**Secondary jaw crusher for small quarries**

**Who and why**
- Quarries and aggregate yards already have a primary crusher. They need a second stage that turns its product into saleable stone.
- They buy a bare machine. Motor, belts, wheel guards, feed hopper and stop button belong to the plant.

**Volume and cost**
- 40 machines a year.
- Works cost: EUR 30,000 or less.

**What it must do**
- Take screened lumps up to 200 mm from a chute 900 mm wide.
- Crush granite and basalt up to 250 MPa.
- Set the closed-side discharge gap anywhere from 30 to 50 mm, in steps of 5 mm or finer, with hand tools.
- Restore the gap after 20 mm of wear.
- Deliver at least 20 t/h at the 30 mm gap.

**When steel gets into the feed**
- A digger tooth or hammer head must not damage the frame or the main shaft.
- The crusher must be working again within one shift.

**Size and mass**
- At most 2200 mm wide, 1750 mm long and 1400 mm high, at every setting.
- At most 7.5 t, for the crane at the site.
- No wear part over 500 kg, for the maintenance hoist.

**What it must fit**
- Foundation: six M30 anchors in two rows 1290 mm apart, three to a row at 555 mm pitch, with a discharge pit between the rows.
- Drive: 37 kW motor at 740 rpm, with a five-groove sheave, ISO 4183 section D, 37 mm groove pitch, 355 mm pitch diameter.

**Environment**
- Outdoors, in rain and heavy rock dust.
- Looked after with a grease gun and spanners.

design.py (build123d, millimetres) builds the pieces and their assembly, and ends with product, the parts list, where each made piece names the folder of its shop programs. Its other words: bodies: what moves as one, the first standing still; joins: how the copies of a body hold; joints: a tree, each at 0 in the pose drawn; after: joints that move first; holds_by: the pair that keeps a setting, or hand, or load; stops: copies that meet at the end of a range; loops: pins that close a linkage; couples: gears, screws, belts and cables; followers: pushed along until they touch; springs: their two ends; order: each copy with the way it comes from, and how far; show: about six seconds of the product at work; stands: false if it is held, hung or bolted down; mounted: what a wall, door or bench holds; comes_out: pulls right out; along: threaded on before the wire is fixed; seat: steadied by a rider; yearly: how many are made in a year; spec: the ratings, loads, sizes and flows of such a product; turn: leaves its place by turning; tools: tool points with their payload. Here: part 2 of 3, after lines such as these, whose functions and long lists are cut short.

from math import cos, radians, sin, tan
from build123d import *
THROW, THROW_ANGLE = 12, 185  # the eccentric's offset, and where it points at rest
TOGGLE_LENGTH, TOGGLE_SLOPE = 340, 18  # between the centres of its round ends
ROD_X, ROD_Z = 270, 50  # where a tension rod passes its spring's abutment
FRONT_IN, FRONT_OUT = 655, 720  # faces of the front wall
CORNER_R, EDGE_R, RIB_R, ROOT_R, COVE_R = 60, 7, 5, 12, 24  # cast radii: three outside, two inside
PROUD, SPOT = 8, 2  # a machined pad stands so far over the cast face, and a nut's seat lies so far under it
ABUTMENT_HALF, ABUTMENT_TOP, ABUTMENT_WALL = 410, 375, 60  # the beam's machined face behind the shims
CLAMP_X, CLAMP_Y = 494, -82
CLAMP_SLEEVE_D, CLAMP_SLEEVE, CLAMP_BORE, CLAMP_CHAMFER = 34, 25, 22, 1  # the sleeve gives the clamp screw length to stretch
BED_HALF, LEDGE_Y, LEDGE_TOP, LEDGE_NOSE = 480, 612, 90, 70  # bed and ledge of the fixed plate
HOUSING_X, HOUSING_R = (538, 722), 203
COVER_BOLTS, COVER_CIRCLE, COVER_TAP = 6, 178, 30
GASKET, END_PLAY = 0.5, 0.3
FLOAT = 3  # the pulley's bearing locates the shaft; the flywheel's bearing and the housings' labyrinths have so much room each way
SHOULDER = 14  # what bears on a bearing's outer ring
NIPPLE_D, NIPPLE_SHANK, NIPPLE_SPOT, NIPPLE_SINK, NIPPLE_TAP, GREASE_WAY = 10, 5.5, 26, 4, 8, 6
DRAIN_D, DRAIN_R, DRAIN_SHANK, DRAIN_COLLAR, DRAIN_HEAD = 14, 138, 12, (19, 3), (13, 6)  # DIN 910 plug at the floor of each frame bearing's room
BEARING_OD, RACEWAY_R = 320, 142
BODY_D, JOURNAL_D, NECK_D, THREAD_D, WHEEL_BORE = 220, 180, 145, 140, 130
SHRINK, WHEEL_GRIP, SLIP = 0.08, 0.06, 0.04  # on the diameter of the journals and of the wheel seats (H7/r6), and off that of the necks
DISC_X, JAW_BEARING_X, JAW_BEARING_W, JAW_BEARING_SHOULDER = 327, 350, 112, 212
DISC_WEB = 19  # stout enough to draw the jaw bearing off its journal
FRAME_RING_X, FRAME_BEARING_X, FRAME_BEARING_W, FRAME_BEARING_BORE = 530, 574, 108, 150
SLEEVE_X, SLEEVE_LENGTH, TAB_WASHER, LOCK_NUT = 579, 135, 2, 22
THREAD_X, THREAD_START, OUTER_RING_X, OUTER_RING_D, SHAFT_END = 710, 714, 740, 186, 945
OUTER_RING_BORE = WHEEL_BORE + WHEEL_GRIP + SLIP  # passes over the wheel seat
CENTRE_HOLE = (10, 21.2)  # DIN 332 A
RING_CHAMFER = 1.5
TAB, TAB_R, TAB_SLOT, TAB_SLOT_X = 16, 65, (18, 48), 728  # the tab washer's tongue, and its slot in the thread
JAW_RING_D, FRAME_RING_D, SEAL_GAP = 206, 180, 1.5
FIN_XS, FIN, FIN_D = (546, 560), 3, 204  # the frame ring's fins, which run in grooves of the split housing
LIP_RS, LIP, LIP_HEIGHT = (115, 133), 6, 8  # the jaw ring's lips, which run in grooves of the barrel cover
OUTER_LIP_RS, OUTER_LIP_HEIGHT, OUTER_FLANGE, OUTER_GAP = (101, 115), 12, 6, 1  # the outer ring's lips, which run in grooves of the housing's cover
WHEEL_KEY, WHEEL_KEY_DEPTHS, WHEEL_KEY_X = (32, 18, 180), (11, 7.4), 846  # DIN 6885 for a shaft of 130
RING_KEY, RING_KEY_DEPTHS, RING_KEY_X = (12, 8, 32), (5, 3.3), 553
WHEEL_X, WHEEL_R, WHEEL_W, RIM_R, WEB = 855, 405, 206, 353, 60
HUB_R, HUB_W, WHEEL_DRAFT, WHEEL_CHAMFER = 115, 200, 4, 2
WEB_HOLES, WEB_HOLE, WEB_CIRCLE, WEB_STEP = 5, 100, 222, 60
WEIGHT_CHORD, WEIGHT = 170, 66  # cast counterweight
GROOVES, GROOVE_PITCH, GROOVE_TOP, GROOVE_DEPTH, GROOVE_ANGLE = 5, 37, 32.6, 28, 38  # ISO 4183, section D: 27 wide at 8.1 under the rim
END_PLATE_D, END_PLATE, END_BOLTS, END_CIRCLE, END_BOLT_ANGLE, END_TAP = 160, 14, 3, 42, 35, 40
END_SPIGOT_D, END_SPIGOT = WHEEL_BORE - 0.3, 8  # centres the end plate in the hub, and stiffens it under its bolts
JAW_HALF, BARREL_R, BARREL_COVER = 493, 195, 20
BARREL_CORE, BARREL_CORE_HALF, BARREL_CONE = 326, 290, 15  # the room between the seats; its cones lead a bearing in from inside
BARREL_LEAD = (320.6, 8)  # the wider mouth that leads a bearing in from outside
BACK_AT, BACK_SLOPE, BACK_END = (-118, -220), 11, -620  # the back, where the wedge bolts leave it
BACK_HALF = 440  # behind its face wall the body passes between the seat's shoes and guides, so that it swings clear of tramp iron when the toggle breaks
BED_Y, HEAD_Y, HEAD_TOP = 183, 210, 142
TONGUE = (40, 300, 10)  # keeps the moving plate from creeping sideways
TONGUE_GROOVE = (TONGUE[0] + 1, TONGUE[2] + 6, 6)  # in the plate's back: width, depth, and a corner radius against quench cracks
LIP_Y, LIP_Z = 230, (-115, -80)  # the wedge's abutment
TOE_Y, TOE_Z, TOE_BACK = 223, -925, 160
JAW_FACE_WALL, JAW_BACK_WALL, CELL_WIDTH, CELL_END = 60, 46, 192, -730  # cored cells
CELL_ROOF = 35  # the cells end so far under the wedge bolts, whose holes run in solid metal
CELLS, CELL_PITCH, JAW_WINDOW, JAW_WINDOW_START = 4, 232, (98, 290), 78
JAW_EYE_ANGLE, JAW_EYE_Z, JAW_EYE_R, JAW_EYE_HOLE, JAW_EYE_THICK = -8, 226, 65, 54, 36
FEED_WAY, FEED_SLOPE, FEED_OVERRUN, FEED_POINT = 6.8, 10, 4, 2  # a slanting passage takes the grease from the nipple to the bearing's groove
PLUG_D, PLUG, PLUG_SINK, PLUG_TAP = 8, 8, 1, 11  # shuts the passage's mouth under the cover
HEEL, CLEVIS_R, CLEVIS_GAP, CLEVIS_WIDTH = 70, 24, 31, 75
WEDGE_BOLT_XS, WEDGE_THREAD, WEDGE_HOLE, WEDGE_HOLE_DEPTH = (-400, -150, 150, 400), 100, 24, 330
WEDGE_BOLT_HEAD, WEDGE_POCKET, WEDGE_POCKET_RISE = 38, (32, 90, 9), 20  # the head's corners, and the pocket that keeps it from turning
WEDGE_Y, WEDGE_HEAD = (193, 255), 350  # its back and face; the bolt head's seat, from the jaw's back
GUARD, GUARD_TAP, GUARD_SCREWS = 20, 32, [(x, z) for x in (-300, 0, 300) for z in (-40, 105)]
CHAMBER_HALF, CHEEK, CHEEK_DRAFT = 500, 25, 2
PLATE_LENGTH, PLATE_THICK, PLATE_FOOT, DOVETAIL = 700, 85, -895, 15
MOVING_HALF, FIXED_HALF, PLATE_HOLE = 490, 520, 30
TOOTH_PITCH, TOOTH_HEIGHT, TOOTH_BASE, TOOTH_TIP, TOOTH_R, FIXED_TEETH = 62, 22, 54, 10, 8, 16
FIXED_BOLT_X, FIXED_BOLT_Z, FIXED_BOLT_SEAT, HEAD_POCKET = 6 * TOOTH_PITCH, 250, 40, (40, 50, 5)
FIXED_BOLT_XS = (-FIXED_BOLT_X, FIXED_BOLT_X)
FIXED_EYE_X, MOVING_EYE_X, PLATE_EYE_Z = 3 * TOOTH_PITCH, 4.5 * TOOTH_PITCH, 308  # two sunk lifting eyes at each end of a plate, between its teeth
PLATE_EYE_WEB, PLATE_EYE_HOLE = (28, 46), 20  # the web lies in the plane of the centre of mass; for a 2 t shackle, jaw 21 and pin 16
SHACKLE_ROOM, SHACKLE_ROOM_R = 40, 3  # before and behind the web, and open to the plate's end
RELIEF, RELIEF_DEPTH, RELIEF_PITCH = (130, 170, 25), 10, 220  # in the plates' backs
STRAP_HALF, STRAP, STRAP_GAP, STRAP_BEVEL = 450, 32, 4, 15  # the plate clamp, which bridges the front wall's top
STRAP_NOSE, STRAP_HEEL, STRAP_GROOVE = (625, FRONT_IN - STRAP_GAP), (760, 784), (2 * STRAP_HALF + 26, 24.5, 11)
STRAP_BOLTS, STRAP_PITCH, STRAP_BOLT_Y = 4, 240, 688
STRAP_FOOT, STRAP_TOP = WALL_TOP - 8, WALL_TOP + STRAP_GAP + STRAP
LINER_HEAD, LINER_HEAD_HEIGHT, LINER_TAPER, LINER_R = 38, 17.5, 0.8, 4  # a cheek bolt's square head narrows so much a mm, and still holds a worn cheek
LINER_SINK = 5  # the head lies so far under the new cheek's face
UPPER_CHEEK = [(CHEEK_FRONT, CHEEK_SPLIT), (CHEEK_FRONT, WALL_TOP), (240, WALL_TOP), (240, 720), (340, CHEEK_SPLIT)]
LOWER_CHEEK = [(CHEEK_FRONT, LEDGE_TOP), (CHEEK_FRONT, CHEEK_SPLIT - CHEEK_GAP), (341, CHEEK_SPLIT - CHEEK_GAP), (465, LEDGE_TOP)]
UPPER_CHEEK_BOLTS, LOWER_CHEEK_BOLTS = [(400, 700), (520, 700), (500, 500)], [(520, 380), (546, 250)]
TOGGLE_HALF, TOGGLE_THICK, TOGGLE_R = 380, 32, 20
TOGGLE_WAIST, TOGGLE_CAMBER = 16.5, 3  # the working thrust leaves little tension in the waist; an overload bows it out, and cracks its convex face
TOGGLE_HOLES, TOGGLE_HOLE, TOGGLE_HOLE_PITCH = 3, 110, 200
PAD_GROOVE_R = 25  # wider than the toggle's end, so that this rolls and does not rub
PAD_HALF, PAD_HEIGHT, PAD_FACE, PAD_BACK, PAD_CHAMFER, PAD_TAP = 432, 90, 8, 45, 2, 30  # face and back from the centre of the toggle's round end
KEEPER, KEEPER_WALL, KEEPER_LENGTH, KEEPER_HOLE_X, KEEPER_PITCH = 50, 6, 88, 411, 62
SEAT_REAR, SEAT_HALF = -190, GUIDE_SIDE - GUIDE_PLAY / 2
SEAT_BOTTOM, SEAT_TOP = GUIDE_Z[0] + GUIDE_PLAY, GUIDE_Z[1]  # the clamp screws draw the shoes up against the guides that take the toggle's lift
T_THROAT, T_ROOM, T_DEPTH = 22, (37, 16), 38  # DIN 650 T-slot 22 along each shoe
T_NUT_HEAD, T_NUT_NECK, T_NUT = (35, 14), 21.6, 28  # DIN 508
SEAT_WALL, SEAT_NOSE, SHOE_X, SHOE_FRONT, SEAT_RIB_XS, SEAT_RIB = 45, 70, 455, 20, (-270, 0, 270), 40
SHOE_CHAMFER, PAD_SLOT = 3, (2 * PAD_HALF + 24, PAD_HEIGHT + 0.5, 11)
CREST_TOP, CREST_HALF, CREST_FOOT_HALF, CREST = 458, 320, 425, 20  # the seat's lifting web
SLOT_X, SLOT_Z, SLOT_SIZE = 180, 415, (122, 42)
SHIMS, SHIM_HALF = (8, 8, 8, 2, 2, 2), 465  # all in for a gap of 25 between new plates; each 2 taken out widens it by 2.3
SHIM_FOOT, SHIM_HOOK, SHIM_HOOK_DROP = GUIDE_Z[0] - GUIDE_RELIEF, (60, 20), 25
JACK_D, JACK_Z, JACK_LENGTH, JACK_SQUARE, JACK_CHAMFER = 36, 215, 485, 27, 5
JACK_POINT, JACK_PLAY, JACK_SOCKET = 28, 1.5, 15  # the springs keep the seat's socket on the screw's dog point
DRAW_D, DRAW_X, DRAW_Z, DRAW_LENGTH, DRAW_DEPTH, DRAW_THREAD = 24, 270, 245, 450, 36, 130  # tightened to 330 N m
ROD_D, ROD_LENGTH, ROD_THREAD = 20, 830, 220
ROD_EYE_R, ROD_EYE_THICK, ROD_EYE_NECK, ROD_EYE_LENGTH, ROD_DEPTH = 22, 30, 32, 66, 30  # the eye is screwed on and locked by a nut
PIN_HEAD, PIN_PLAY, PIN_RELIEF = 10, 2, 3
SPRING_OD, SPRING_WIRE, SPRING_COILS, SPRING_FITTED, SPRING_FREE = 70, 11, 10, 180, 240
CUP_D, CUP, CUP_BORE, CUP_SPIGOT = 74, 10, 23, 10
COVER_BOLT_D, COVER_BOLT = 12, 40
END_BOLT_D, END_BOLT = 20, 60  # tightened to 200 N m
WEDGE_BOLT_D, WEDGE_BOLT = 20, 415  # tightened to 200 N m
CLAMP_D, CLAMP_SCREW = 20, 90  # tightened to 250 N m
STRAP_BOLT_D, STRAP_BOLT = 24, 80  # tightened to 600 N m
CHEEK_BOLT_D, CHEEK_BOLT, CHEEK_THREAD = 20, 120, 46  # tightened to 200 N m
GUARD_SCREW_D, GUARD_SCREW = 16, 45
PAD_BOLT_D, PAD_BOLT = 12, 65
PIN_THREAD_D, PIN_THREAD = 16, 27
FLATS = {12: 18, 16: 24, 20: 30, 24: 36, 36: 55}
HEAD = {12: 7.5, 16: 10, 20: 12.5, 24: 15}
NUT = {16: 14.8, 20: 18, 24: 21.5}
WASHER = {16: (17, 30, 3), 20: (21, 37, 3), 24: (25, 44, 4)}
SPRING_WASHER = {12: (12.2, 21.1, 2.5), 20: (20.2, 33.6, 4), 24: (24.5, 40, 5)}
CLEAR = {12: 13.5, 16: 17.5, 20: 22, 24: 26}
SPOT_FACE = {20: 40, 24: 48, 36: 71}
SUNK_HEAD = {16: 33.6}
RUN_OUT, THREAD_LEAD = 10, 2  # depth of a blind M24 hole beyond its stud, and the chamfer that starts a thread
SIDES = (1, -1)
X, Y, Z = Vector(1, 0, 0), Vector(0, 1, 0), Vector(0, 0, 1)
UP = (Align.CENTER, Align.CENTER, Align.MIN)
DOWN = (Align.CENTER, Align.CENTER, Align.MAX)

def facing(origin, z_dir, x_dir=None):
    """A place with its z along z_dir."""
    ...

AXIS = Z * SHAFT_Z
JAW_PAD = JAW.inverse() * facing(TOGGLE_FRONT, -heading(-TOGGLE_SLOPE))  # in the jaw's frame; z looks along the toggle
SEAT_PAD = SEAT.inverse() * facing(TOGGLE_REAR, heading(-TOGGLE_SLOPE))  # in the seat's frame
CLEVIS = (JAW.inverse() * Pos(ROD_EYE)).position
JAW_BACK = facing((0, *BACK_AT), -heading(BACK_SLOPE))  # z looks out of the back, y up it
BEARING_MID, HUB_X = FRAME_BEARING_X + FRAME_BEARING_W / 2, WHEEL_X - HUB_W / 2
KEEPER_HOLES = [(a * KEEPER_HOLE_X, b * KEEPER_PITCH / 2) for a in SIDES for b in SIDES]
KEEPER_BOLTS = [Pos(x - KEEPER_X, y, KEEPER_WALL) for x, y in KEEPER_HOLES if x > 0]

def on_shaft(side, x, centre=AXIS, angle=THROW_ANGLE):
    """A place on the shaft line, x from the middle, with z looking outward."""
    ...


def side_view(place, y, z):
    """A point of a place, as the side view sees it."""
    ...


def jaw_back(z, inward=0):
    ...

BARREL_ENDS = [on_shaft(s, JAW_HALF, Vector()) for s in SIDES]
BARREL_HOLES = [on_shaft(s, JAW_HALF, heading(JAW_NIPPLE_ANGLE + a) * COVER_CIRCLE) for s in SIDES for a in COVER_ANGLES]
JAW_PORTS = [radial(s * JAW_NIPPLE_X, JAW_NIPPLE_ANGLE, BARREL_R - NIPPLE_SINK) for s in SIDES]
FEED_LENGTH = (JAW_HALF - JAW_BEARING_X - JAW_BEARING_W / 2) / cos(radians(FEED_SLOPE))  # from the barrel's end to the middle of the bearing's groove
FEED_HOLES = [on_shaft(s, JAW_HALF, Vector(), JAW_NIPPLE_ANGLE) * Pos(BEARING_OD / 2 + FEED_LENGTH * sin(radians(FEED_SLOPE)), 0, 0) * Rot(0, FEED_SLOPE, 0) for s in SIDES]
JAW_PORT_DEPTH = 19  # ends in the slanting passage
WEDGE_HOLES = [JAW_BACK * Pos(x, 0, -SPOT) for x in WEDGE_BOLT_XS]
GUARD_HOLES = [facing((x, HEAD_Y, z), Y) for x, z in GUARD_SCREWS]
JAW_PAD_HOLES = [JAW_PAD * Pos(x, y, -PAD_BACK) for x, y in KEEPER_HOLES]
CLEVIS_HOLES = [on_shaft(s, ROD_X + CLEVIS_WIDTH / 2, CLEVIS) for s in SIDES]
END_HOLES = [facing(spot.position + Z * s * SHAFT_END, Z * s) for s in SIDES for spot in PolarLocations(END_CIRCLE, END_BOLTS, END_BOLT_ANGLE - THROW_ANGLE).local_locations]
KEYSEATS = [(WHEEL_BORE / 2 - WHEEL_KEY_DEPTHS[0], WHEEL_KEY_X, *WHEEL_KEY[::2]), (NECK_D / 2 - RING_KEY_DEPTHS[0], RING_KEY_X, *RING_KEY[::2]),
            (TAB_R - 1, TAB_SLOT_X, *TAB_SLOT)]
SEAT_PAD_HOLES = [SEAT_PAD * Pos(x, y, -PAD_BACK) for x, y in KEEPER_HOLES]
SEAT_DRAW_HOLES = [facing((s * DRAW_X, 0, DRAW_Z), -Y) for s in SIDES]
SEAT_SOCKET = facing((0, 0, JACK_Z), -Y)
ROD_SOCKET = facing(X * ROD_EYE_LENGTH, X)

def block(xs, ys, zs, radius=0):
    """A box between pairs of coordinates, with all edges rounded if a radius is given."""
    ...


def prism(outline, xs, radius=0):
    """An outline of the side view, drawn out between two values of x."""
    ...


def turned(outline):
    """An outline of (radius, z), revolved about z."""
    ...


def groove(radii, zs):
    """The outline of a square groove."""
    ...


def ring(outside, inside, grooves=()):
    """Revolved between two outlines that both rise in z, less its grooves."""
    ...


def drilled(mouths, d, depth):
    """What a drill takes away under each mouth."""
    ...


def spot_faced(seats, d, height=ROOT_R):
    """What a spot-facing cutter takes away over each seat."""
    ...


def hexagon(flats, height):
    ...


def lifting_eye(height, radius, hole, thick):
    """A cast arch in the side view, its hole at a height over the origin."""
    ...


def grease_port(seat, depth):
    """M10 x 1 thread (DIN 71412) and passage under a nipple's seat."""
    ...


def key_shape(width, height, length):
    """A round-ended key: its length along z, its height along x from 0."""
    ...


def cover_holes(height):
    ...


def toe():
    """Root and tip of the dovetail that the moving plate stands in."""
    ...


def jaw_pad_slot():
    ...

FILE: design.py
def jaw_casting():
    """The swing jaw before it is bored, slotted and drilled."""
    heel = [side_view(JAW_PAD, y, -z) for y, z in ((PAD_HEIGHT / 2 + PROUD, PAD_FACE), (-HEEL, PAD_FACE), (-HEEL, HEEL))]
    outline = [(0, HEAD_TOP), jaw_back(LIP_Z[1]), jaw_back(BACK_END), *heel, (TOE_BACK, TOE_Z), (TOE_Y, TOE_Z), *toe()[::-1],
               (BED_Y, LIP_Z[0]), (LIP_Y, LIP_Z[0]), (LIP_Y, LIP_Z[1]), (HEAD_Y, LIP_Z[1]), (HEAD_Y, HEAD_TOP)]
    front, (rear, roof) = BED_Y - JAW_FACE_WALL, jaw_back(side_view(JAW_BACK, -CELL_ROOF, -JAW_BACK_WALL)[1], JAW_BACK_WALL)
    cone = [(BARREL_CORE / 2, BARREL_CORE_HALF), (BARREL_CORE / 2 - (DISC_X - BARREL_CORE_HALF) * tan(radians(BARREL_CONE)), DISC_X), (0, DISC_X)]
    roof_front, roof_rear = [(y, roof + (y - rear) * tan(radians(BACK_SLOPE))) for y in (front, -BARREL_R)]
    flank = [roof_front, roof_rear, (-BARREL_R, TOE_Z - COVE_R), (front, TOE_Z - COVE_R)]
    rib = CELL_PITCH - CELL_WIDTH
    with BuildSketch(Plane.YZ) as cell_section:
        Polygon((rear, roof), jaw_back(BACK_END, JAW_BACK_WALL), (front, CELL_END), roof_front, align=None)
        fillet(cell_section.vertices(), 2 * ROOT_R)
    with BuildPart() as cells:
        for spot in GridLocations(CELL_PITCH, 0, CELLS, 1).local_locations:
            extrude(spot * cell_section.sketch, amount=CELL_WIDTH / 2, both=True)
        for s in SIDES:
            split(bisect_by=Plane(X * s * (BACK_HALF - rib), z_dir=X * -s))
        fillet(cells.edges().filter_by(Axis.X, reverse=True), ROOT_R)
    with BuildPart() as jaw:
        # Barrel and box body, narrowed behind the face wall, with a cored cell behind each window
        with BuildSketch(Plane.YZ) as section:
            Polygon(*outline, align=None)
            Circle(BARREL_R, mode=Mode.ADD)
            fillet([section.vertices().sort_by_distance(corner)[0] for corner in ((BARREL_R / 2, HEAD_TOP), BACK_AT, jaw_back(BACK_END), heel[-1], (TOE_BACK, TOE_Z))], 2 * ROOT_R)
        extrude(amount=JAW_HALF, both=True)
        add(Rot(JAW_EYE_ANGLE, 0, 90) * lifting_eye(JAW_EYE_Z, JAW_EYE_R, JAW_EYE_HOLE, JAW_EYE_THICK))
        fillet(jaw.edges(Select.NEW), EDGE_R)
        add([prism(flank, (s * BACK_HALF, s * (JAW_HALF + COVE_R)), ROOT_R) for s in SIDES], mode=Mode.SUBTRACT)
        add(cells.part, mode=Mode.SUBTRACT)
        with BuildSketch(Plane(JAW_BACK)):
            with Locations((0, -JAW_WINDOW_START - JAW_WINDOW[1] / 2)):
                with GridLocations(CELL_PITCH, 0, CELLS, 1):
                    RectangleRounded(*JAW_WINDOW, 30)
        extrude(amount=-JAW_BACK_WALL - ROOT_R, mode=Mode.SUBTRACT)
        fillet([e for window in jaw.faces().sort_by_distance(JAW_BACK.position)[0].inner_wires() for e in window.edges()], RIB_R)
        add(facing(Vector(), X) * turned([(r, -z) for r, z in reversed(cone)] + cone), mode=Mode.SUBTRACT)
        with Locations(facing((0, BED_Y, PLATE_FOOT + PLATE_LENGTH / 2), Y)):
            Box(*TONGUE, align=UP)

        # Lugs for the tension rods' clevises
        eye = Vector(CLEVIS.Y, CLEVIS.Z)
        for s in SIDES:
            with BuildSketch(Plane.YZ.offset(s * ROD_X)):
                with Locations(eye):
                    Circle(CLEVIS_R)
                Polygon(eye + Vector(CLEVIS_R, 0).rotate(Axis.Z, 130), eye + Vector(CLEVIS_R, 0).rotate(Axis.Z, -80),
                        side_view(JAW_PAD, 10 - HEEL, -HEEL), side_view(JAW_PAD, 10 - HEEL, -PAD_FACE), align=None)
            extrude(amount=CLEVIS_WIDTH / 2, both=True)
    return jaw.part


def clevis_slot():
    """Section of the slot that opens each lug to a clevis."""
    return [side_view(JAW_PAD, y, z) for y, z in ((-HEEL, -HEEL), (-HEEL, -PAD_FACE), (-PAD_HEIGHT / 2, -PAD_FACE), (-PAD_HEIGHT / 2, HEEL), (-2 * HEEL, HEEL), (-2 * HEEL, -HEEL))]


def make_swing_jaw():
    feed_end = -FEED_LENGTH - FEED_OVERRUN
    feed_way = turned([(0, 0), (FEED_WAY / 2, 0), (FEED_WAY / 2, feed_end), (0, feed_end - FEED_POINT)])
    with BuildPart() as jaw:
        add(jaw_casting())
        # Bearing seats (ISO 15, 320 H7), cover bolts and grease ports
        add(drilled(BARREL_ENDS, BEARING_OD, JAW_HALF) + drilled(BARREL_ENDS, *BARREL_LEAD), mode=Mode.SUBTRACT)
        add(drilled(BARREL_HOLES, COVER_BOLT_D, COVER_TAP) + spot_faced(JAW_PORTS, NIPPLE_SPOT), mode=Mode.SUBTRACT)
        for port in JAW_PORTS:
            add(grease_port(port, JAW_PORT_DEPTH), mode=Mode.SUBTRACT)
        add([mouth * feed_way for mouth in FEED_HOLES], mode=Mode.SUBTRACT)
        add(drilled([mouth * Pos(0, 0, SPOT) for mouth in FEED_HOLES], PLUG_D, SPOT + PLUG_TAP), mode=Mode.SUBTRACT)
        # Wedge bolts, guard, toggle pad and clevises
        add(drilled(WEDGE_HOLES, WEDGE_HOLE, WEDGE_HOLE_DEPTH) + spot_faced(WEDGE_HOLES, SPOT_FACE[WEDGE_BOLT_D], SPOT), mode=Mode.SUBTRACT)
        add(prism(jaw_pad_slot(), (-JAW_HALF, JAW_HALF)), mode=Mode.SUBTRACT)
        add([prism(clevis_slot(), (s * ROD_X - CLEVIS_GAP / 2, s * ROD_X + CLEVIS_GAP / 2)) for s in SIDES], mode=Mode.SUBTRACT)
        add(drilled(GUARD_HOLES, GUARD_SCREW_D, GUARD_TAP) + drilled(JAW_PAD_HOLES, PAD_BOLT_D, PAD_TAP) + drilled(CLEVIS_HOLES, ROD_D, CLEVIS_WIDTH), mode=Mode.SUBTRACT)
    return jaw.part


def barrel_cover_section():
    """Outside and inside, each from the spigot's tip up, and the labyrinth grooves of the face; z = 0 is the flange's seat."""
    tip, spigot = JAW_BEARING_X + JAW_BEARING_W + END_PLAY - JAW_HALF - GASKET, BEARING_OD / 2 - 0.05
    bore, floor = JAW_RING_D / 2 + SEAL_GAP, BARREL_COVER - LIP_HEIGHT
    outside = [(spigot - 1, tip), (spigot, tip + 2), (spigot, 0), (BARREL_R, 0), (BARREL_R, BARREL_COVER - 2), (BARREL_R - 2, BARREL_COVER)]
    inside = [(spigot - SHOULDER, tip), (spigot - SHOULDER, -3), (spigot - SHOULDER - 3, 0), (bore, 0), (bore, BARREL_COVER)]
    return outside, inside, [groove((r - SEAL_GAP, r + LIP + SEAL_GAP), (floor, BARREL_COVER + 1)) for r in LIP_RS]


def make_barrel_cover():
    """The spigot locates the jaw bearing."""
    with BuildPart() as cover:
        add(ring(*barrel_cover_section()))
        with Locations(*cover_holes(0)):
            Hole(CLEAR[COVER_BOLT_D] / 2)
    return cover.part


def shackle_room():
    """What a sunk lifting eye leaves free, about its hole along y: a pocket for each ear of the shackle, open toward +z."""
    with BuildPart() as room:
        for y, way in zip(PLATE_EYE_WEB, (-Y, Y)):
            with BuildSketch(Plane.XZ.offset(-y)):
                SlotCenterPoint((0, SHACKLE_ROOM), (0, 0), SHACKLE_ROOM)
            extrude(amount=PLATE_THICK, dir=way)
        fillet(room.edges().filter_by(Axis.Y, reverse=True), SHACKLE_ROOM_R)
        add(drilled([facing(Y * PLATE_THICK, Y)], PLATE_EYE_HOLE, PLATE_THICK))
    return room.part


def jaw_plate(half_width, teeth, eye_x):
    """A reversible toothed plate with dovetail ends: its back on y = 0, its teeth toward +y."""
    end, root = PLATE_LENGTH / 2, PLATE_THICK - TOOTH_HEIGHT
    short, eye = end - PLATE_THICK * tan(radians(DOVETAIL)), shackle_room()
    with BuildPart() as plate:
        with BuildSketch() as section:
            Rectangle(2 * half_width, root, align=(Align.CENTER, Align.MIN))
            with GridLocations(TOOTH_PITCH, 0, teeth, 1):
                Polygon((-TOOTH_BASE / 2, root), (TOOTH_BASE / 2, root), (TOOTH_TIP / 2, PLATE_THICK), (-TOOTH_TIP / 2, PLATE_THICK), align=None)
            fillet(section.vertices().group_by(Axis.Y)[-1], TOOTH_R)
            fillet([v for v in section.vertices().group_by(Axis.Y)[1] if abs(v.X) < half_width - 1], TOOTH_R)
        extrude(amount=end, both=True)
        add(prism([(0, -end), (PLATE_THICK, -short), (PLATE_THICK, short), (0, end)], (-half_width, half_width)), mode=Mode.INTERSECT)
        # Reliefs leave bearing strips on the back
        with BuildSketch(Plane.XZ):
            with GridLocations(CELL_PITCH, RELIEF_PITCH, CELLS, 2):
                RectangleRounded(*RELIEF)
        extrude(amount=-RELIEF_DEPTH, mode=Mode.SUBTRACT)
        # Lifting eyes: the shackles go on while the plate stands on its bed, and it hangs plumb from either end
        add([Rot(0, turn, 0) * Pos(s * eye_x, 0, PLATE_EYE_Z) * eye for turn in (0, 180) for s in SIDES], mode=Mode.SUBTRACT)
    return plate.part


def moving_plate_casting():
    return jaw_plate(MOVING_HALF, FIXED_TEETH - 1, MOVING_EYE_X)


def make_moving_jaw_plate():
    width, depth, radius = TONGUE_GROOVE
    with BuildPart() as plate:
        add(moving_plate_casting())
        with BuildSketch():
            RectangleRounded(width, 2 * depth, radius)
        extrude(amount=PLATE_LENGTH / 2, both=True, mode=Mode.SUBTRACT)
    return plate.part


def make_fixed_jaw_plate():
    bolts = [(x, s * FIXED_BOLT_Z) for x in FIXED_BOLT_XS for s in SIDES]  # the lower row serves when the plate is turned
    with BuildPart() as plate:
        add(jaw_plate(FIXED_HALF, FIXED_TEETH, FIXED_EYE_X))
        with BuildSketch(Plane.XZ.offset(-FIXED_BOLT_SEAT)):
            with Locations(*bolts):
                RectangleRounded(*HEAD_POCKET)  # keeps the bolt's head from turning
        extrude(amount=-PLATE_THICK, mode=Mode.SUBTRACT)
        with Locations(*[facing((x, 0, z), Y) for x, z in bolts]):
            Hole(PLATE_HOLE / 2)
    return plate.part


def plate_clamp_section():
    """From the nose's tip along the underside, and back over the top; origin on top, on the line of the bolts."""
    (tip, back), (heel, end), under = STRAP_NOSE, STRAP_HEEL, STRAP_TOP - STRAP
    on_plate = [(y, LEDGE_TOP + PLATE_LENGTH - (FRONT_IN - y) * tan(radians(DOVETAIL))) for y in STRAP_NOSE]
    outline = [*on_plate, (back, under), (heel, under), (heel, STRAP_FOOT), (end, STRAP_FOOT), (end, STRAP_TOP), (tip + STRAP_BEVEL, STRAP_TOP), (tip, STRAP_TOP - STRAP_BEVEL)]
    return [(y - STRAP_BOLT_Y, z - STRAP_TOP) for y, z in outline]


def make_plate_clamp():
    """Its heel stands in the front wall's groove, and its nose forces the fixed plate down into the ledge and back onto the bed."""
    outline = plate_clamp_section()
    with BuildPart() as clamp:
        with BuildSketch(Plane.YZ) as section:
            Polygon(*outline, align=None)
            fillet([section.vertices().sort_by_distance(corner)[0] for corner in outline[2:4]], STRAP_GAP)
        extrude(amount=STRAP_HALF, both=True)
        with GridLocations(STRAP_PITCH, 0, STRAP_BOLTS, 1):
            Hole(CLEAR[STRAP_BOLT_D] / 2)
    return clamp.part


def wedge_section():
    on_plate = [(y, PLATE_FOOT + PLATE_LENGTH - (y - BED_Y) * tan(radians(DOVETAIL))) for y in WEDGE_Y]
    return [*on_plate, (WEDGE_Y[1], LIP_Z[0]), (WEDGE_Y[0], LIP_Z[0])]


def make_clamp_wedge():
    """In the jaw's frame. Drawn in, it slides under the jaw's lip and forces the plate down into the toe."""
    with BuildPart() as wedge:
        add(prism(wedge_section(), (-MOVING_HALF, MOVING_HALF)))
        with BuildSketch(Plane(JAW_BACK).offset(-WEDGE_HEAD)):
            with Locations(*[(x, WEDGE_POCKET_RISE) for x in WEDGE_BOLT_XS]):
                RectangleRounded(*WEDGE_POCKET)
        extrude(amount=-PLATE_THICK, mode=Mode.SUBTRACT)
        with Locations(*[JAW_BACK * Pos(x, 0, -WEDGE_HEAD) for x in WEDGE_BOLT_XS]):
            Hole(WEDGE_HOLE / 2)
    return wedge.part


def square_bolt(d, length, corners):
    """Its upset square head bears on z = 0."""
    with BuildPart() as bolt:
        Cylinder(d / 2, length, align=DOWN)
        with BuildSketch():
            Circle(corners / 2)
            Rectangle(FLATS[d], FLATS[d], mode=Mode.INTERSECT)
        extrude(amount=HEAD[d])
    return bolt.part


def make_wedge_bolt():
    return square_bolt(WEDGE_BOLT_D, WEDGE_BOLT, WEDGE_BOLT_HEAD)


def make_guard_plate():
    """Its back on y = 0; x and z as on the jaw."""
    with BuildPart() as guard:
        with BuildSketch(Plane.XZ):
            with Locations((0, LIP_Z[1] + 1)):
                RectangleRounded(2 * JAW_HALF, HEAD_TOP - LIP_Z[1] - 1, 12, align=(Align.CENTER, Align.MIN))
        extrude(amount=-GUARD)
        with Locations(*[facing((x, GUARD, z), Y) for x, z in GUARD_SCREWS]):
            CounterSinkHole(CLEAR[GUARD_SCREW_D] / 2, SUNK_HEAD[GUARD_SCREW_D] / 2, counter_sink_angle=90)
    return guard.part


def liner_head(*heights):
    """The square taper of a cheek bolt's head, between two heights over its top."""
    with BuildPart() as head:
        for z in heights:
            with BuildSketch(Plane.XY.offset(z)):
                RectangleRounded(LINER_HEAD + LINER_TAPER * z, LINER_HEAD + LINER_TAPER * z, LINER_R)
        loft(ruled=True)
    return head.part


def cheek_plate(outline, bolts, side):
    """Cast with the pockets for its bolts' heads. Its back on z = 0; x is the frame's y times -side, and y the frame's z."""
    pocket = liner_head(LINER_SINK, LINER_SINK - CHEEK)
    with BuildPart() as cheek:
        with BuildSketch() as back:
            Polygon(*[(-side * y, z) for y, z in outline][::-side], align=None)
            fillet(back.vertices(), EDGE_R)
        extrude(amount=CHEEK, taper=CHEEK_DRAFT)
        with Locations(*[(-side * y, z, CHEEK - LINER_SINK) for y, z in bolts]):
            add(pocket, mode=Mode.SUBTRACT)
    return cheek.part


def make_right_upper_cheek():
    return cheek_plate(UPPER_CHEEK, UPPER_CHEEK_BOLTS, 1)


def make_left_upper_cheek():
    return cheek_plate(UPPER_CHEEK, UPPER_CHEEK_BOLTS, -1)


def make_right_lower_cheek():
    return cheek_plate(LOWER_CHEEK, LOWER_CHEEK_BOLTS, 1)


def make_left_lower_cheek():
    return cheek_plate(LOWER_CHEEK, LOWER_CHEEK_BOLTS, -1)


# ---- Shaft line: axis along z, the eccentric toward +x

def root(r, z, radius):
    """A turned radius at the foot of a shoulder on z: its start, middle and end."""
    return [(r + radius * (1 - sin(radians(a))), z + radius * (1 - cos(radians(a)))) for a in (0, 45, 90)]


def shaft_outlines(stock=0):
    """Half the shaft in (radius, z), with stock on its seats: body and journal about the eccentric; neck, thread and wheel seat about the axis."""
    journal, ring_seat, neck, seat = (d / 2 + stock for d in (JOURNAL_D + SHRINK, JOURNAL_D - SLIP, NECK_D - SLIP, WHEEL_BORE + WHEEL_GRIP))
    bearing_end, journal_end, thread = JAW_BEARING_X + JAW_BEARING_W, FRAME_RING_X - 4, THREAD_D / 2
    roots = root(journal, DISC_X, 3), root(neck, journal_end, 4), root(seat, OUTER_RING_X, RING_CHAMFER)
    with BuildLine(mode=Mode.PRIVATE) as eccentric:
        Polyline((BODY_D / 2, 0), (BODY_D / 2, DISC_X - 2), (BODY_D / 2 - 2, DISC_X), roots[0][0])
        ThreePointArc(*roots[0])
        Polyline(roots[0][-1], (journal, bearing_end - 1), (ring_seat, bearing_end), (ring_seat, journal_end - 3), (ring_seat - 1, journal_end))
    with BuildLine(mode=Mode.PRIVATE) as centric:
        ThreePointArc(*roots[1])
        Polyline(roots[1][-1], (neck, THREAD_X - 1), (neck - stock - 1, THREAD_X), (thread - 1.5, THREAD_X), (thread - 1.5, THREAD_START), (thread, THREAD_START + 1.5),
                 (thread, OUTER_RING_X - 1), (thread - 1, OUTER_RING_X), roots[2][0])
        ThreePointArc(*roots[2])
        Polyline(roots[2][-1], (seat, SHAFT_END - 3), (seat - 2, SHAFT_END))
    return eccentric.wire(), centric.wire()


def centre_hole():
    drill, cone = (d / 2 for d in CENTRE_HOLE)
    return [(drill, SHAFT_END - 2 * cone), (drill, SHAFT_END - (cone - drill) / tan(radians(30))), (cone, SHAFT_END)]


def make_eccentric_shaft():
    """Journals for the bearings 23236 (180 r6), necks for the sleeves AHX 2330, M140 x 2 for the nuts KM 28, wheel seats 130 r6, keyseats to DIN 6885."""
    with BuildPart() as shaft:
        for outline, throw in zip(shaft_outlines(), (THROW, 0)):
            ends = outline @ 0, outline @ 1
            with BuildSketch(Plane.XZ.shift_origin((throw, 0, 0))):
                with BuildLine():
                    add(outline)
                    Polyline(ends[0], *[(0, end.Y) for end in ends], ends[1])
                make_face()
            revolve(axis=Axis((throw, 0, 0), Z))
        add(turned([(0, centre_hole()[0][1]), *centre_hole(), (0, SHAFT_END)]), mode=Mode.SUBTRACT)
        add([Pos(floor, 0, middle) * key_shape(width, 20, length) for floor, middle, width, length in KEYSEATS], mode=Mode.SUBTRACT)
        mirror(about=Plane.XY)
        add(drilled(END_HOLES, END_BOLT_D, END_TAP), mode=Mode.SUBTRACT)
    return shaft.part


def grease_disc_section():
    bore, rim, width = JOURNAL_D / 2 + 0.1, BEARING_OD / 2 - SEAL_GAP, JAW_BEARING_X - DISC_X
    outside = [(rim - RING_CHAMFER, 0), (rim, RING_CHAMFER), (rim, DISC_WEB), (JAW_BEARING_SHOULDER / 2, DISC_WEB), (JAW_BEARING_SHOULDER / 2, width)]
    return outside, [(bore + 3, 0), (bore, 3), (bore, width)]


def make_grease_disc():
    """Also the jaw bearing's withdrawal ring: a puller's split plate bears on its back, and its hub pushes the inner ring off."""
    return ring(*grease_disc_section())


def jaw_ring_section():
    """z = 0 bears on the jaw bearing's inner ring; the grooves leave the lips standing under the flange."""
    start, bore, body = JAW_BEARING_X + JAW_BEARING_W, JOURNAL_D / 2, JAW_RING_D / 2
    face, top, rim = JAW_HALF + GASKET + BARREL_COVER + SEAL_GAP - start, FRAME_RING_X - start, LIP_RS[-1] + 2 * LIP
    flanks = [body, *[r + side for r in LIP_RS for side in (0, LIP)], rim + 1]
    outside = [(body, 0), (body, face - LIP_HEIGHT), (rim, face - LIP_HEIGHT), (rim, top - 3), (rim - 3, top)]
    return outside, [(bore + 1, 0), (bore, 1), (bore, top)], [groove(radii, (face - LIP_HEIGHT - 1, face)) for radii in zip(flanks[::2], flanks[1::2])]


def make_jaw_labyrinth_ring():
    return ring(*jaw_ring_section())


def frame_ring_section():
    """z = 0 bears on the jaw ring, the other end on the frame bearing's inner ring; the grooves part flange and fins."""
    length, bore, body, rim = FRAME_BEARING_X - FRAME_RING_X, NECK_D / 2, FRAME_RING_D / 2, JAW_RING_D / 2 + THROW
    flanks = [HOUSING_X[0] - FRAME_RING_X - FLOAT, *[x - FRAME_RING_X + side for x in FIN_XS for side in (0, FIN)]]
    outside = [(rim, 0), (rim, flanks[0]), (FIN_D / 2, flanks[0]), (FIN_D / 2, flanks[-1]), (body, flanks[-1]), (body, length)]
    return outside, [(bore + 1, 0), (bore, 1), (bore, length)], [groove((body, FIN_D / 2 + 1), zs) for zs in zip(flanks[::2], flanks[1::2])]


def make_frame_labyrinth_ring():
    with BuildPart() as seal:
        add(ring(*frame_ring_section()))
        add(block((0, NECK_D / 2 + RING_KEY_DEPTHS[1]), (-RING_KEY[0] / 2, RING_KEY[0] / 2), (0, FRAME_BEARING_X - FRAME_RING_X)), mode=Mode.SUBTRACT)
    return seal.part


def outer_ring_section():
    """z = 0 bears on the shaft's shoulder, the other end on the wheel's hub; the grooves shorten the body and leave the lips standing under the flange."""
    top, bore, body, rim = HUB_X - OUTER_RING_X, OUTER_RING_BORE / 2, OUTER_RING_D / 2, OUTER_LIP_RS[-1] + LIP
    face, edge = top - OUTER_FLANGE, RING_CHAMFER
    tip, flanks = face - OUTER_LIP_HEIGHT, [body, *[r + side for r in OUTER_LIP_RS for side in (0, LIP)]]
    inside = [(bore + edge, tip), (bore + edge, 0), (bore, edge), (bore, top - edge), (bore + edge, top)]
    grooves = [groove((bore, OUTER_LIP_RS[0]), (tip - 1, 0)), *[groove(radii, (tip - 1, face)) for radii in zip(flanks[::2], flanks[1::2])]]
    return [(rim, tip), (rim, top - edge), (rim - edge, top)], inside, grooves


def make_outer_labyrinth_ring():
    """Spent grease from the bearing fills the gaps round its lips, and its rim flings dust and water off."""
    return ring(*outer_ring_section())


def wheel_casting(stock=0):
    """Origin in the middle of the hub; the counterweight lies opposite the keyway, and takes the place of the sixth hole."""
    hub, rim = HUB_W / 2 + stock, WHEEL_W / 2 + stock
    half = [(WHEEL_BORE / 2 - stock, hub), (HUB_R, hub), (HUB_R + WHEEL_DRAFT, WEB / 2), (RIM_R - WHEEL_DRAFT, WEB / 2), (RIM_R, rim), (WHEEL_R + stock, rim)]
    with BuildPart() as weight:
        with BuildSketch():
            Circle(RIM_R + ROOT_R)
            split(bisect_by=Plane.YZ.offset(-WEIGHT_CHORD), keep=Keep.BOTTOM)
        extrude(amount=WEB / 2 + WEIGHT, dir=-Z)
        fillet(weight.edges().filter_by(Axis.Y).sort_by(Axis.Z)[0], EDGE_R)
    with BuildPart() as wheel:
        with BuildSketch(Plane.XZ) as section:
            Polygon(*[(r, -z) for r, z in half], *reversed(half), align=None)
            fillet(section.vertices().filter_by_position(Axis.Y, -WEB / 2, WEB / 2), COVE_R)
        revolve(axis=Axis.Z)
        with PolarLocations(WEB_CIRCLE, WEB_HOLES, -WEB_STEP * (WEB_HOLES - 1) / 2, WEB_STEP * WEB_HOLES):
            Hole(WEB_HOLE / 2)
        fillet([e for e in wheel.edges().filter_by(GeomType.CIRCLE) if abs(e.radius - WEB_HOLE / 2) < 0.01], EDGE_R)
        add(weight.part)
    return wheel.part


def make_flywheel():
    with BuildPart() as wheel:
        add(wheel_casting())
        chamfer([e for e in wheel.edges().filter_by(GeomType.CIRCLE) if round(e.radius) in (WHEEL_BORE / 2, WHEEL_R)], WHEEL_CHAMFER)
        add(block((0, WHEEL_BORE / 2 + WHEEL_KEY_DEPTHS[1]), (-WHEEL_KEY[0] / 2, WHEEL_KEY[0] / 2), (-HUB_W / 2, HUB_W / 2)), mode=Mode.SUBTRACT)
    return wheel.part


def belt_grooves():
    """For D-section V-belts (ISO 4183)."""
    top, foot = GROOVE_TOP / 2, GROOVE_TOP / 2 - GROOVE_DEPTH * tan(radians(GROOVE_ANGLE / 2))
    vee = [(WHEEL_R - GROOVE_DEPTH, -foot), (WHEEL_R, -top), (WHEEL_R + 1, -top), (WHEEL_R + 1, top), (WHEEL_R, top), (WHEEL_R - GROOVE_DEPTH, foot)]
    return [[(r, z + (k - (GROOVES - 1) / 2) * GROOVE_PITCH) for r, z in vee] for k in range(GROOVES)]


def make_pulley():
    """The flywheel, with belt grooves."""
    with BuildPart() as pulley:
        add(make_flywheel())
        add([turned(vee) for vee in belt_grooves()], mode=Mode.SUBTRACT)
    return pulley.part


def make_end_plate():
    with BuildPart() as plate:
        Cylinder(END_PLATE_D / 2, END_PLATE, align=UP)
        Cylinder(END_SPIGOT_D / 2, END_SPIGOT, align=DOWN)
        chamfer([plate.edges().sort_by(Axis.Z)[end] for end in (0, -1)], WHEEL_CHAMFER)
        with PolarLocations(END_CIRCLE, END_BOLTS):
            Hole(CLEAR[END_BOLT_D] / 2)
    return plate.part


# ---- Toggle and setting

def toggle_face(side):
    """Start, middle and end of the toggle's upper or lower face, in its side view."""
    return [(0, side * TOGGLE_THICK / 2), (TOGGLE_LENGTH / 2, TOGGLE_CAMBER + side * TOGGLE_WAIST / 2), (TOGGLE_LENGTH, side * TOGGLE_THICK / 2)]


def make_toggle_plate():
    """From its rear end along +y."""
    upper, lower = map(toggle_face, SIDES)
    with BuildPart() as toggle:
        with BuildSketch(Plane.YZ) as section:
            with BuildLine():
                ThreePointArc(*lower)
                Line(lower[-1], upper[-1])
                ThreePointArc(*reversed(upper))
                Line(upper[0], lower[0])
            make_face()
            with Locations((0, 0), (TOGGLE_LENGTH, 0)):
                Circle(TOGGLE_R)
            fillet(section.vertices().filter_by_position(Axis.X, 0, TOGGLE_LENGTH), ROOT_R)
        extrude(amount=TOGGLE_HALF, both=True)
        with Locations((0, TOGGLE_LENGTH / 2)):
            with GridLocations(TOGGLE_HOLE_PITCH, 0, TOGGLE_HOLES, 1):
                Hole(TOGGLE_HOLE / 2)
    return toggle.part


def make_toggle_pad():
    """Origin on the axis of the toggle's end, which comes from +z."""
    with BuildPart() as pad:
        add(block((-PAD_HALF, PAD_HALF), (-PAD_HEIGHT / 2, PAD_HEIGHT / 2), (-PAD_BACK, -PAD_FACE)))
        chamfer(pad.edges().filter_by(Axis.X).group_by(Axis.Z)[0], PAD_CHAMFER)
        with Locations(facing(Z * (PAD_GROOVE_R - TOGGLE_R), X)):
            Hole(PAD_GROOVE_R)
        with Locations(*KEEPER_HOLES):
            Hole(CLEAR[PAD_BOLT_D] / 2)
    return pad.part


def make_pad_keeper():
    """Angle steel: one leg clamps the pad, the other keeps the toggle from wandering sideways."""
    with BuildPart() as keeper:
        with BuildSketch(Plane.XZ):
            Rectangle(KEEPER, KEEPER_WALL, align=Align.MIN)
            Rectangle(KEEPER_WALL, KEEPER, align=Align.MIN)
        extrude(amount=KEEPER_LENGTH / 2, both=True)
        with Locations(*KEEPER_BOLTS):
            Hole(CLEAR[PAD_BOLT_D] / 2)
    return keeper.part

def seat_casting():
    """The adjusting seat before it is slotted and drilled: its back on y = 0, x and z as in the frame."""
    bottom, front = SEAT_BOTTOM, SHOE_FRONT - SEAT_REAR
    low, high = (side_view(SEAT_PAD, y, -PAD_FACE) for y in (SEAT_NOSE, -SEAT_NOSE))
    walls = [-SHOE_X, *[x + s * SEAT_RIB / 2 for x in SEAT_RIB_XS for s in (-1, 1)], SHOE_X]
    with BuildPart() as seat:
        # Back plate and nose, with pockets between the ribs, and a shoe for each guide
        add(prism([(0, bottom), (SEAT_WALL + ROOT_R + 3, bottom), low, high, (SEAT_WALL + ROOT_R + 3, SEAT_TOP), (0, SEAT_TOP)], (-SHOE_X, SHOE_X)))
        for xs in zip(walls[::2], walls[1::2]):
            add([block(xs, (SEAT_WALL, front), zs, ROOT_R) for zs in ((0, low[1] - 3), (high[1] + 3, CREST_TOP))], mode=Mode.SUBTRACT)
        add([block((s * SHOE_X, s * SEAT_HALF), (0, front), (bottom, SEAT_TOP)) for s in SIDES])
        # Lifting web with two sling slots
        with BuildSketch(Plane.XZ) as web:
            Polygon((-CREST_FOOT_HALF, SEAT_TOP), (CREST_FOOT_HALF, SEAT_TOP), (CREST_HALF, CREST_TOP), (-CREST_HALF, CREST_TOP), align=None)
            with Locations(*[(s * SLOT_X, SLOT_Z) for s in SIDES]):
                Trapezoid(*SLOT_SIZE, 72, rotation=180, mode=Mode.SUBTRACT)
            fillet(web.vertices().filter_by_position(Axis.Y, SEAT_TOP + 1, CREST_TOP + 1), 3)
        extrude(amount=-CREST)
    return seat.part


def t_slots():
    """Throat and head room along each shoe, as spans of x and z."""
    floor = SEAT_TOP - T_DEPTH
    return [((s * CLAMP_X - width / 2, s * CLAMP_X + width / 2), (floor, floor + height)) for s in SIDES for width, height in ((T_THROAT, T_DEPTH + 1), T_ROOM)]


def make_adjusting_seat():
    with BuildPart() as seat:
        add(seat_casting())
        chamfer([e for e in seat.edges().filter_by(Axis.Y) if abs(e.center().X) > SEAT_HALF - 1], SHOE_CHAMFER)
        add([block(xs, (0, SHOE_FRONT - SEAT_REAR), zs) for xs, zs in t_slots()], mode=Mode.SUBTRACT)
        # Slot and threads for the pad, threads for the draw bolts, socket for the jack screw
        with BuildSketch(Plane(SEAT_PAD)):
            RectangleRounded(*PAD_SLOT)
        extrude(amount=-PAD_BACK, mode=Mode.SUBTRACT)
        add(drilled(SEAT_PAD_HOLES, PAD_BOLT_D, PAD_TAP) + drilled(SEAT_DRAW_HOLES, DRAW_D, DRAW_DEPTH + RUN_OUT) + drilled([SEAT_SOCKET], JACK_POINT, JACK_SOCKET), mode=Mode.SUBTRACT)
    return seat.part


def make_clamp_sleeve():
    with BuildPart() as sleeve:
        Cylinder(CLAMP_SLEEVE_D / 2, CLAMP_SLEEVE, align=UP)
        chamfer(sleeve.edges().filter_by(GeomType.CIRCLE), CLAMP_CHAMFER)
        Hole(CLAMP_BORE / 2)
    return sleeve.part


def shim(thick):
    """Flat, y up from its lower edge; the open slots drop over the jack screw and the draw bolts."""
    height = ABUTMENT_TOP - SHIM_FOOT
    with BuildPart() as plate:
        with BuildSketch() as outline:
            Rectangle(2 * SHIM_HALF, height, align=(Align.CENTER, Align.MIN))
            SlotCenterToCenter(2 * (JACK_Z - SHIM_FOOT), JACK_D + 6, rotation=90, mode=Mode.SUBTRACT)
            with GridLocations(2 * DRAW_X, 0, 2, 1):
                SlotCenterToCenter(2 * (DRAW_Z - SHIM_FOOT), DRAW_D + 4, rotation=90, mode=Mode.SUBTRACT)
            fillet([v for v in outline.vertices() if not 1 < v.Y < height - 1], 8)
            with Locations(*[(s * SLOT_X, height - SHIM_HOOK_DROP) for s in SIDES]):
                SlotOverall(*SHIM_HOOK, mode=Mode.SUBTRACT)
        extrude(amount=thick)
    return plate.part


def make_thick_shim():
    return shim(max(SHIMS))


def make_thin_shim():
    return shim(min(SHIMS))


def jack_point():
    """Outline of the dog point and the thread's lead."""
    point, neck = (JACK_POINT - JACK_PLAY) / 2, JACK_SOCKET + 3
    return [(point - 1.5, 0), (point, 1.5), (point, neck), (JACK_D / 2, neck + 5)]


def make_jack_screw():
    """Dog point on z = 0, then M36, and a spanner square at the far end."""
    r = JACK_D / 2
    with BuildPart() as screw:
        add(turned([(0, 0), *jack_point(), (r, JACK_LENGTH - JACK_CHAMFER), (r - JACK_CHAMFER, JACK_LENGTH), (0, JACK_LENGTH)]))
        with BuildSketch(Plane.XY.offset(JACK_LENGTH)):
            Circle(JACK_D)
            Rectangle(JACK_SQUARE, JACK_SQUARE, mode=Mode.SUBTRACT)
        extrude(amount=-JACK_D, mode=Mode.SUBTRACT)
    return screw.part


def make_draw_bolt():
    """M24 at both ends; the end on z = 0 goes into the seat."""
    with BuildPart() as bolt:
        Cylinder(DRAW_D / 2, DRAW_LENGTH, align=UP)
        chamfer(bolt.edges().filter_by(GeomType.CIRCLE), THREAD_LEAD)
    return bolt.part


def make_tension_rod():
    """M20 at both ends; the end on z = 0 goes into the eye."""
    with BuildPart() as rod:
        Cylinder(ROD_D / 2, ROD_LENGTH, align=UP)
        chamfer(rod.edges().filter_by(GeomType.CIRCLE), THREAD_LEAD)
    return rod.part


def make_rod_eye():
    """The pin's hole on the z axis, the rod's thread along +x."""
    with BuildPart() as eye:
        with BuildSketch() as outline:
            Circle(ROD_EYE_R)
            Rectangle(ROD_EYE_LENGTH, ROD_EYE_NECK, align=(Align.MIN, Align.CENTER))
            fillet(outline.vertices().filter_by_position(Axis.X, 0, ROD_EYE_R), ROOT_R)
            Circle(ROD_D / 2, mode=Mode.SUBTRACT)
        extrude(amount=ROD_EYE_THICK / 2, both=True)
        add(drilled([ROD_SOCKET], ROD_D, ROD_DEPTH + 5), mode=Mode.SUBTRACT)
    return eye.part


def pin_shank():
    """Outline from the tip to the head: M16, its relief, and the shank that the eye turns on."""
    r, crest, shoulder = ROD_D / 2 - SLIP, PIN_THREAD_D / 2, -CLEVIS_WIDTH - PIN_PLAY
    tip, core = shoulder - PIN_THREAD, crest - RING_CHAMFER
    return [(core, tip), (crest, tip + RING_CHAMFER), (crest, shoulder), (r, shoulder), (r, 0)], groove((core, r), (shoulder - PIN_RELIEF, shoulder))


def make_rod_pin():
    """Shoulder pin: its head bears on z = 0, its thread points to -z."""
    shank, relief = pin_shank()
    with BuildPart() as bolt:
        add(hexagon(FLATS[ROD_D], PIN_HEAD))
        add(turned([(0, shank[0][1]), *shank, (0, 0)]))
        add(turned(relief), mode=Mode.SUBTRACT)
    return bolt.part


def cup_outline():
    spigot = SPRING_OD / 2 - SPRING_WIRE - 0.5
    return [(CUP_D / 2 - 1, -CUP), (CUP_D / 2, 1 - CUP), (CUP_D / 2, 0), (spigot, 0), (spigot, CUP_SPIGOT - 2), (spigot - 2, CUP_SPIGOT)]


def make_spring_cup():
    """The spring sits on z = 0, round the spigot."""
    return ring(cup_outline(), [(CUP_BORE / 2, -CUP), (CUP_BORE / 2, CUP_SPIGOT)])


def make_return_spring():
    with BuildPart() as spring:
        Cylinder(SPRING_OD / 2, SPRING_FITTED, align=UP)
        Hole(SPRING_OD / 2 - SPRING_WIRE)
    return spring.part


# ---- Bought parts

def bearing_inner(bore, width, shoulder, taper=0):
    """Inner ring of a spherical roller bearing with its rollers and cage as one body"""
    r = shoulder / 2
    with BuildPart() as body:
        with BuildSketch(Plane.XZ):
            Polygon((bore / 2, 0), (r, 0), (r, 5), (RACEWAY_R, 5), (RACEWAY_R, width - 5), (r, width - 5), (r, width), ((bore + taper * width) / 2, width), align=None)
            with Locations((0, width / 2)):
                Circle(RACEWAY_R - 0.08, mode=Mode.INTERSECT)
        revolve(axis=Axis.Z)
    return body.part


def bearing_outer(width):
    """Outer ring, with the groove and three holes (W33) that lead grease between the rows of rollers."""
    with BuildPart() as body:
        with BuildSketch(Plane.XZ) as section:
            Rectangle(BEARING_OD / 2, width, align=Align.MIN)
            chamfer(section.vertices().group_by(Axis.X)[-1], 2)
            with Locations((0, width / 2)):
                Circle(RACEWAY_R, mode=Mode.SUBTRACT)
            with Locations((BEARING_OD / 2, width / 2)):
                Rectangle(5, 16, mode=Mode.SUBTRACT)
        revolve(axis=Axis.Z)
        add(drilled([spot * facing(Z * width / 2, X) for spot in PolarLocations(BEARING_OD / 2, 3, 30).local_locations], 8, BEARING_OD / 4), mode=Mode.SUBTRACT)
    return body.part


def withdrawal_sleeve():
    """ISO 2982, taper 1:12, with its M160 x 3 drawing thread and without its slit"""
    thin, cone = FRAME_BEARING_BORE / 2 + (SLEEVE_X - FRAME_BEARING_X) / 24, SLEEVE_LENGTH - 24
    return turned([(NECK_D / 2, 0), (thin, 0), (thin + cone / 24, cone), (80, cone), (80, SLEEVE_LENGTH), (NECK_D / 2, SLEEVE_LENGTH)])


def lock_nut():
    with BuildPart() as body:
        add(turned([(THREAD_D / 2, 0), (80, 0), (90, 6), (90, LOCK_NUT), (THREAD_D / 2, LOCK_NUT)]))
        with PolarLocations(90, 4):
            Box(12, 14, LOCK_NUT, align=UP, mode=Mode.SUBTRACT)
    return body.part


def tab_washer():
    """One tab is bent into a slot of the nut once this is tight."""
    with BuildPart() as body:
        with BuildSketch():
            Circle(80)
            with PolarLocations(86, 19):
                Rectangle(20, 13)
            Circle(THREAD_D / 2, mode=Mode.SUBTRACT)
            with Locations((TAB_R, 0)):
                Rectangle(8, TAB, align=(Align.MIN, Align.CENTER))
        extrude(amount=TAB_WASHER)
        with Locations(X * 85):
            Box(20, 13, TAB_WASHER, align=(Align.MIN, Align.CENTER, Align.MIN), mode=Mode.SUBTRACT)
            Box(TAB_WASHER, 13, 13, align=(Align.MIN, Align.CENTER, Align.MIN))
    return body.part


def pin(d, length, align=UP):
    with BuildPart() as bar:
        Cylinder(d / 2, length, align=align)
        chamfer(bar.edges().filter_by(GeomType.CIRCLE), 0.6)
    return bar.part


def hex_bolt(d, length):
    with BuildPart() as bolt:
        Cylinder(d / 2, length, align=DOWN)
        chamfer(bolt.edges().sort_by(Axis.Z)[0], 0.6)
        add(hexagon(FLATS[d], HEAD[d]))
    return bolt.part


def sunk_screw(d, length):
    head = SUNK_HEAD[d] / 2
    with BuildPart() as screw:
        add(turned([(0, 0), (head, 0), (d / 2, d / 2 - head), (d / 2, d / 10 - length), (0.4 * d, -length), (0, -length)]))
        with BuildSketch():
            RegularPolygon(d / 4 + 1, 6, major_radius=False)
        extrude(amount=-8.8, mode=Mode.SUBTRACT)
    return screw.part


def liner_bolt():
    """The top of its head on z = 0."""
    with BuildPart() as bolt:
        Cylinder(CHEEK_BOLT_D / 2, CHEEK_BOLT, align=DOWN)
        chamfer(bolt.edges().sort_by(Axis.Z)[0], THREAD_LEAD)
        add(liner_head(0, -LINER_HEAD_HEIGHT))
    return bolt.part


def t_nut():
    """Its shoulders bear on z = 0, and its neck runs along y."""
    across, head = T_NUT_HEAD
    with BuildPart() as nut:
        Box(across, across, head, align=DOWN)
        Box(T_NUT_NECK, across, T_NUT - head, align=UP)
        Hole(CLAMP_D / 2)
    return nut.part


def hex_nut(d, thin=False):
    with BuildPart() as nut:
        add(hexagon(FLATS[d], d / 2 if thin else NUT[d]))
        Hole(d / 2)
    return nut.part


def insert_nut(d):
    """ISO 7040: the crown holds a nylon ring."""
    with BuildPart() as nut:
        add(hexagon(FLATS[d], NUT[d]))
        with Locations(Z * NUT[d]):
            Cone(0.47 * FLATS[d], 0.4 * FLATS[d], 0.3 * d, align=UP)
        Hole(d / 2)
    return nut.part


def washer(bore, outside, thick):
    """A plain washer, or a spring washer pressed flat."""
    with BuildPart() as disc:
        Cylinder(outside / 2, thick, align=UP)
        Hole(bore / 2)
    return disc.part


def set_screw(d, length):
    with BuildPart() as screw:
        Cylinder(d / 2, length, align=DOWN)
        chamfer(screw.edges().sort_by(Axis.Z)[0], 0.6)
        with BuildSketch():
            RegularPolygon(d / 4, 6, major_radius=False)
        extrude(amount=-0.39 * d, mode=Mode.SUBTRACT)
    return screw.part


def drain_plug():
    """DIN 910: its collar bears on z = 0."""
    across, collar = DRAIN_COLLAR
    with BuildPart() as plug:
        Cylinder(DRAIN_D / 2, DRAIN_SHANK, align=DOWN)
        chamfer(plug.edges().sort_by(Axis.Z)[0], 0.6)
        Cylinder(across / 2, collar, align=UP)
        add(Pos(0, 0, collar) * hexagon(*DRAIN_HEAD))
    return plug.part


def grease_nipple():
    with BuildPart() as nipple:
        add(turned([(0, -NIPPLE_SHANK), (NIPPLE_D / 2, -NIPPLE_SHANK), (NIPPLE_D / 2, 0), (4, 4), (2.4, 8), (3.25, 10), (3.25, 11), (2, 12.5), (0, 12.5)]))
        add(hexagon(11, 4))
    return nipple.part


if __name__ == "__main__":
    def lifted(places, by):
        return [place * Pos(0, 0, by) for place in places]

    def bolt_circle(places, radius, count, start=0):
        return [place * spot for place in places for spot in PolarLocations(radius, count, start).local_locations]

    def pair(x, centre=AXIS, angle=THROW_ANGLE):
        return [on_shaft(s, x, centre, angle) for s in SIDES]

    def placed(places, piece):
        return [place * piece for place in places]

    def double_nuts(seats, d):
        """A nut and its lock nut on the plain washer of each seat."""
        return placed([place for under in (0, NUT[d]) for place in lifted(seats, WASHER[d][2] + under)], hex_nut(d))

    def locked_nuts(seats, d):
        """A nut on the spring washer of each seat."""
        return placed(lifted(seats, SPRING_WASHER[d][2]), hex_nut(d))

    def locked_bolts(seats, d, length):
        """A bolt on the spring washer of each seat."""
        return placed(lifted(seats, SPRING_WASHER[d][2]), hex_bolt(d, length))
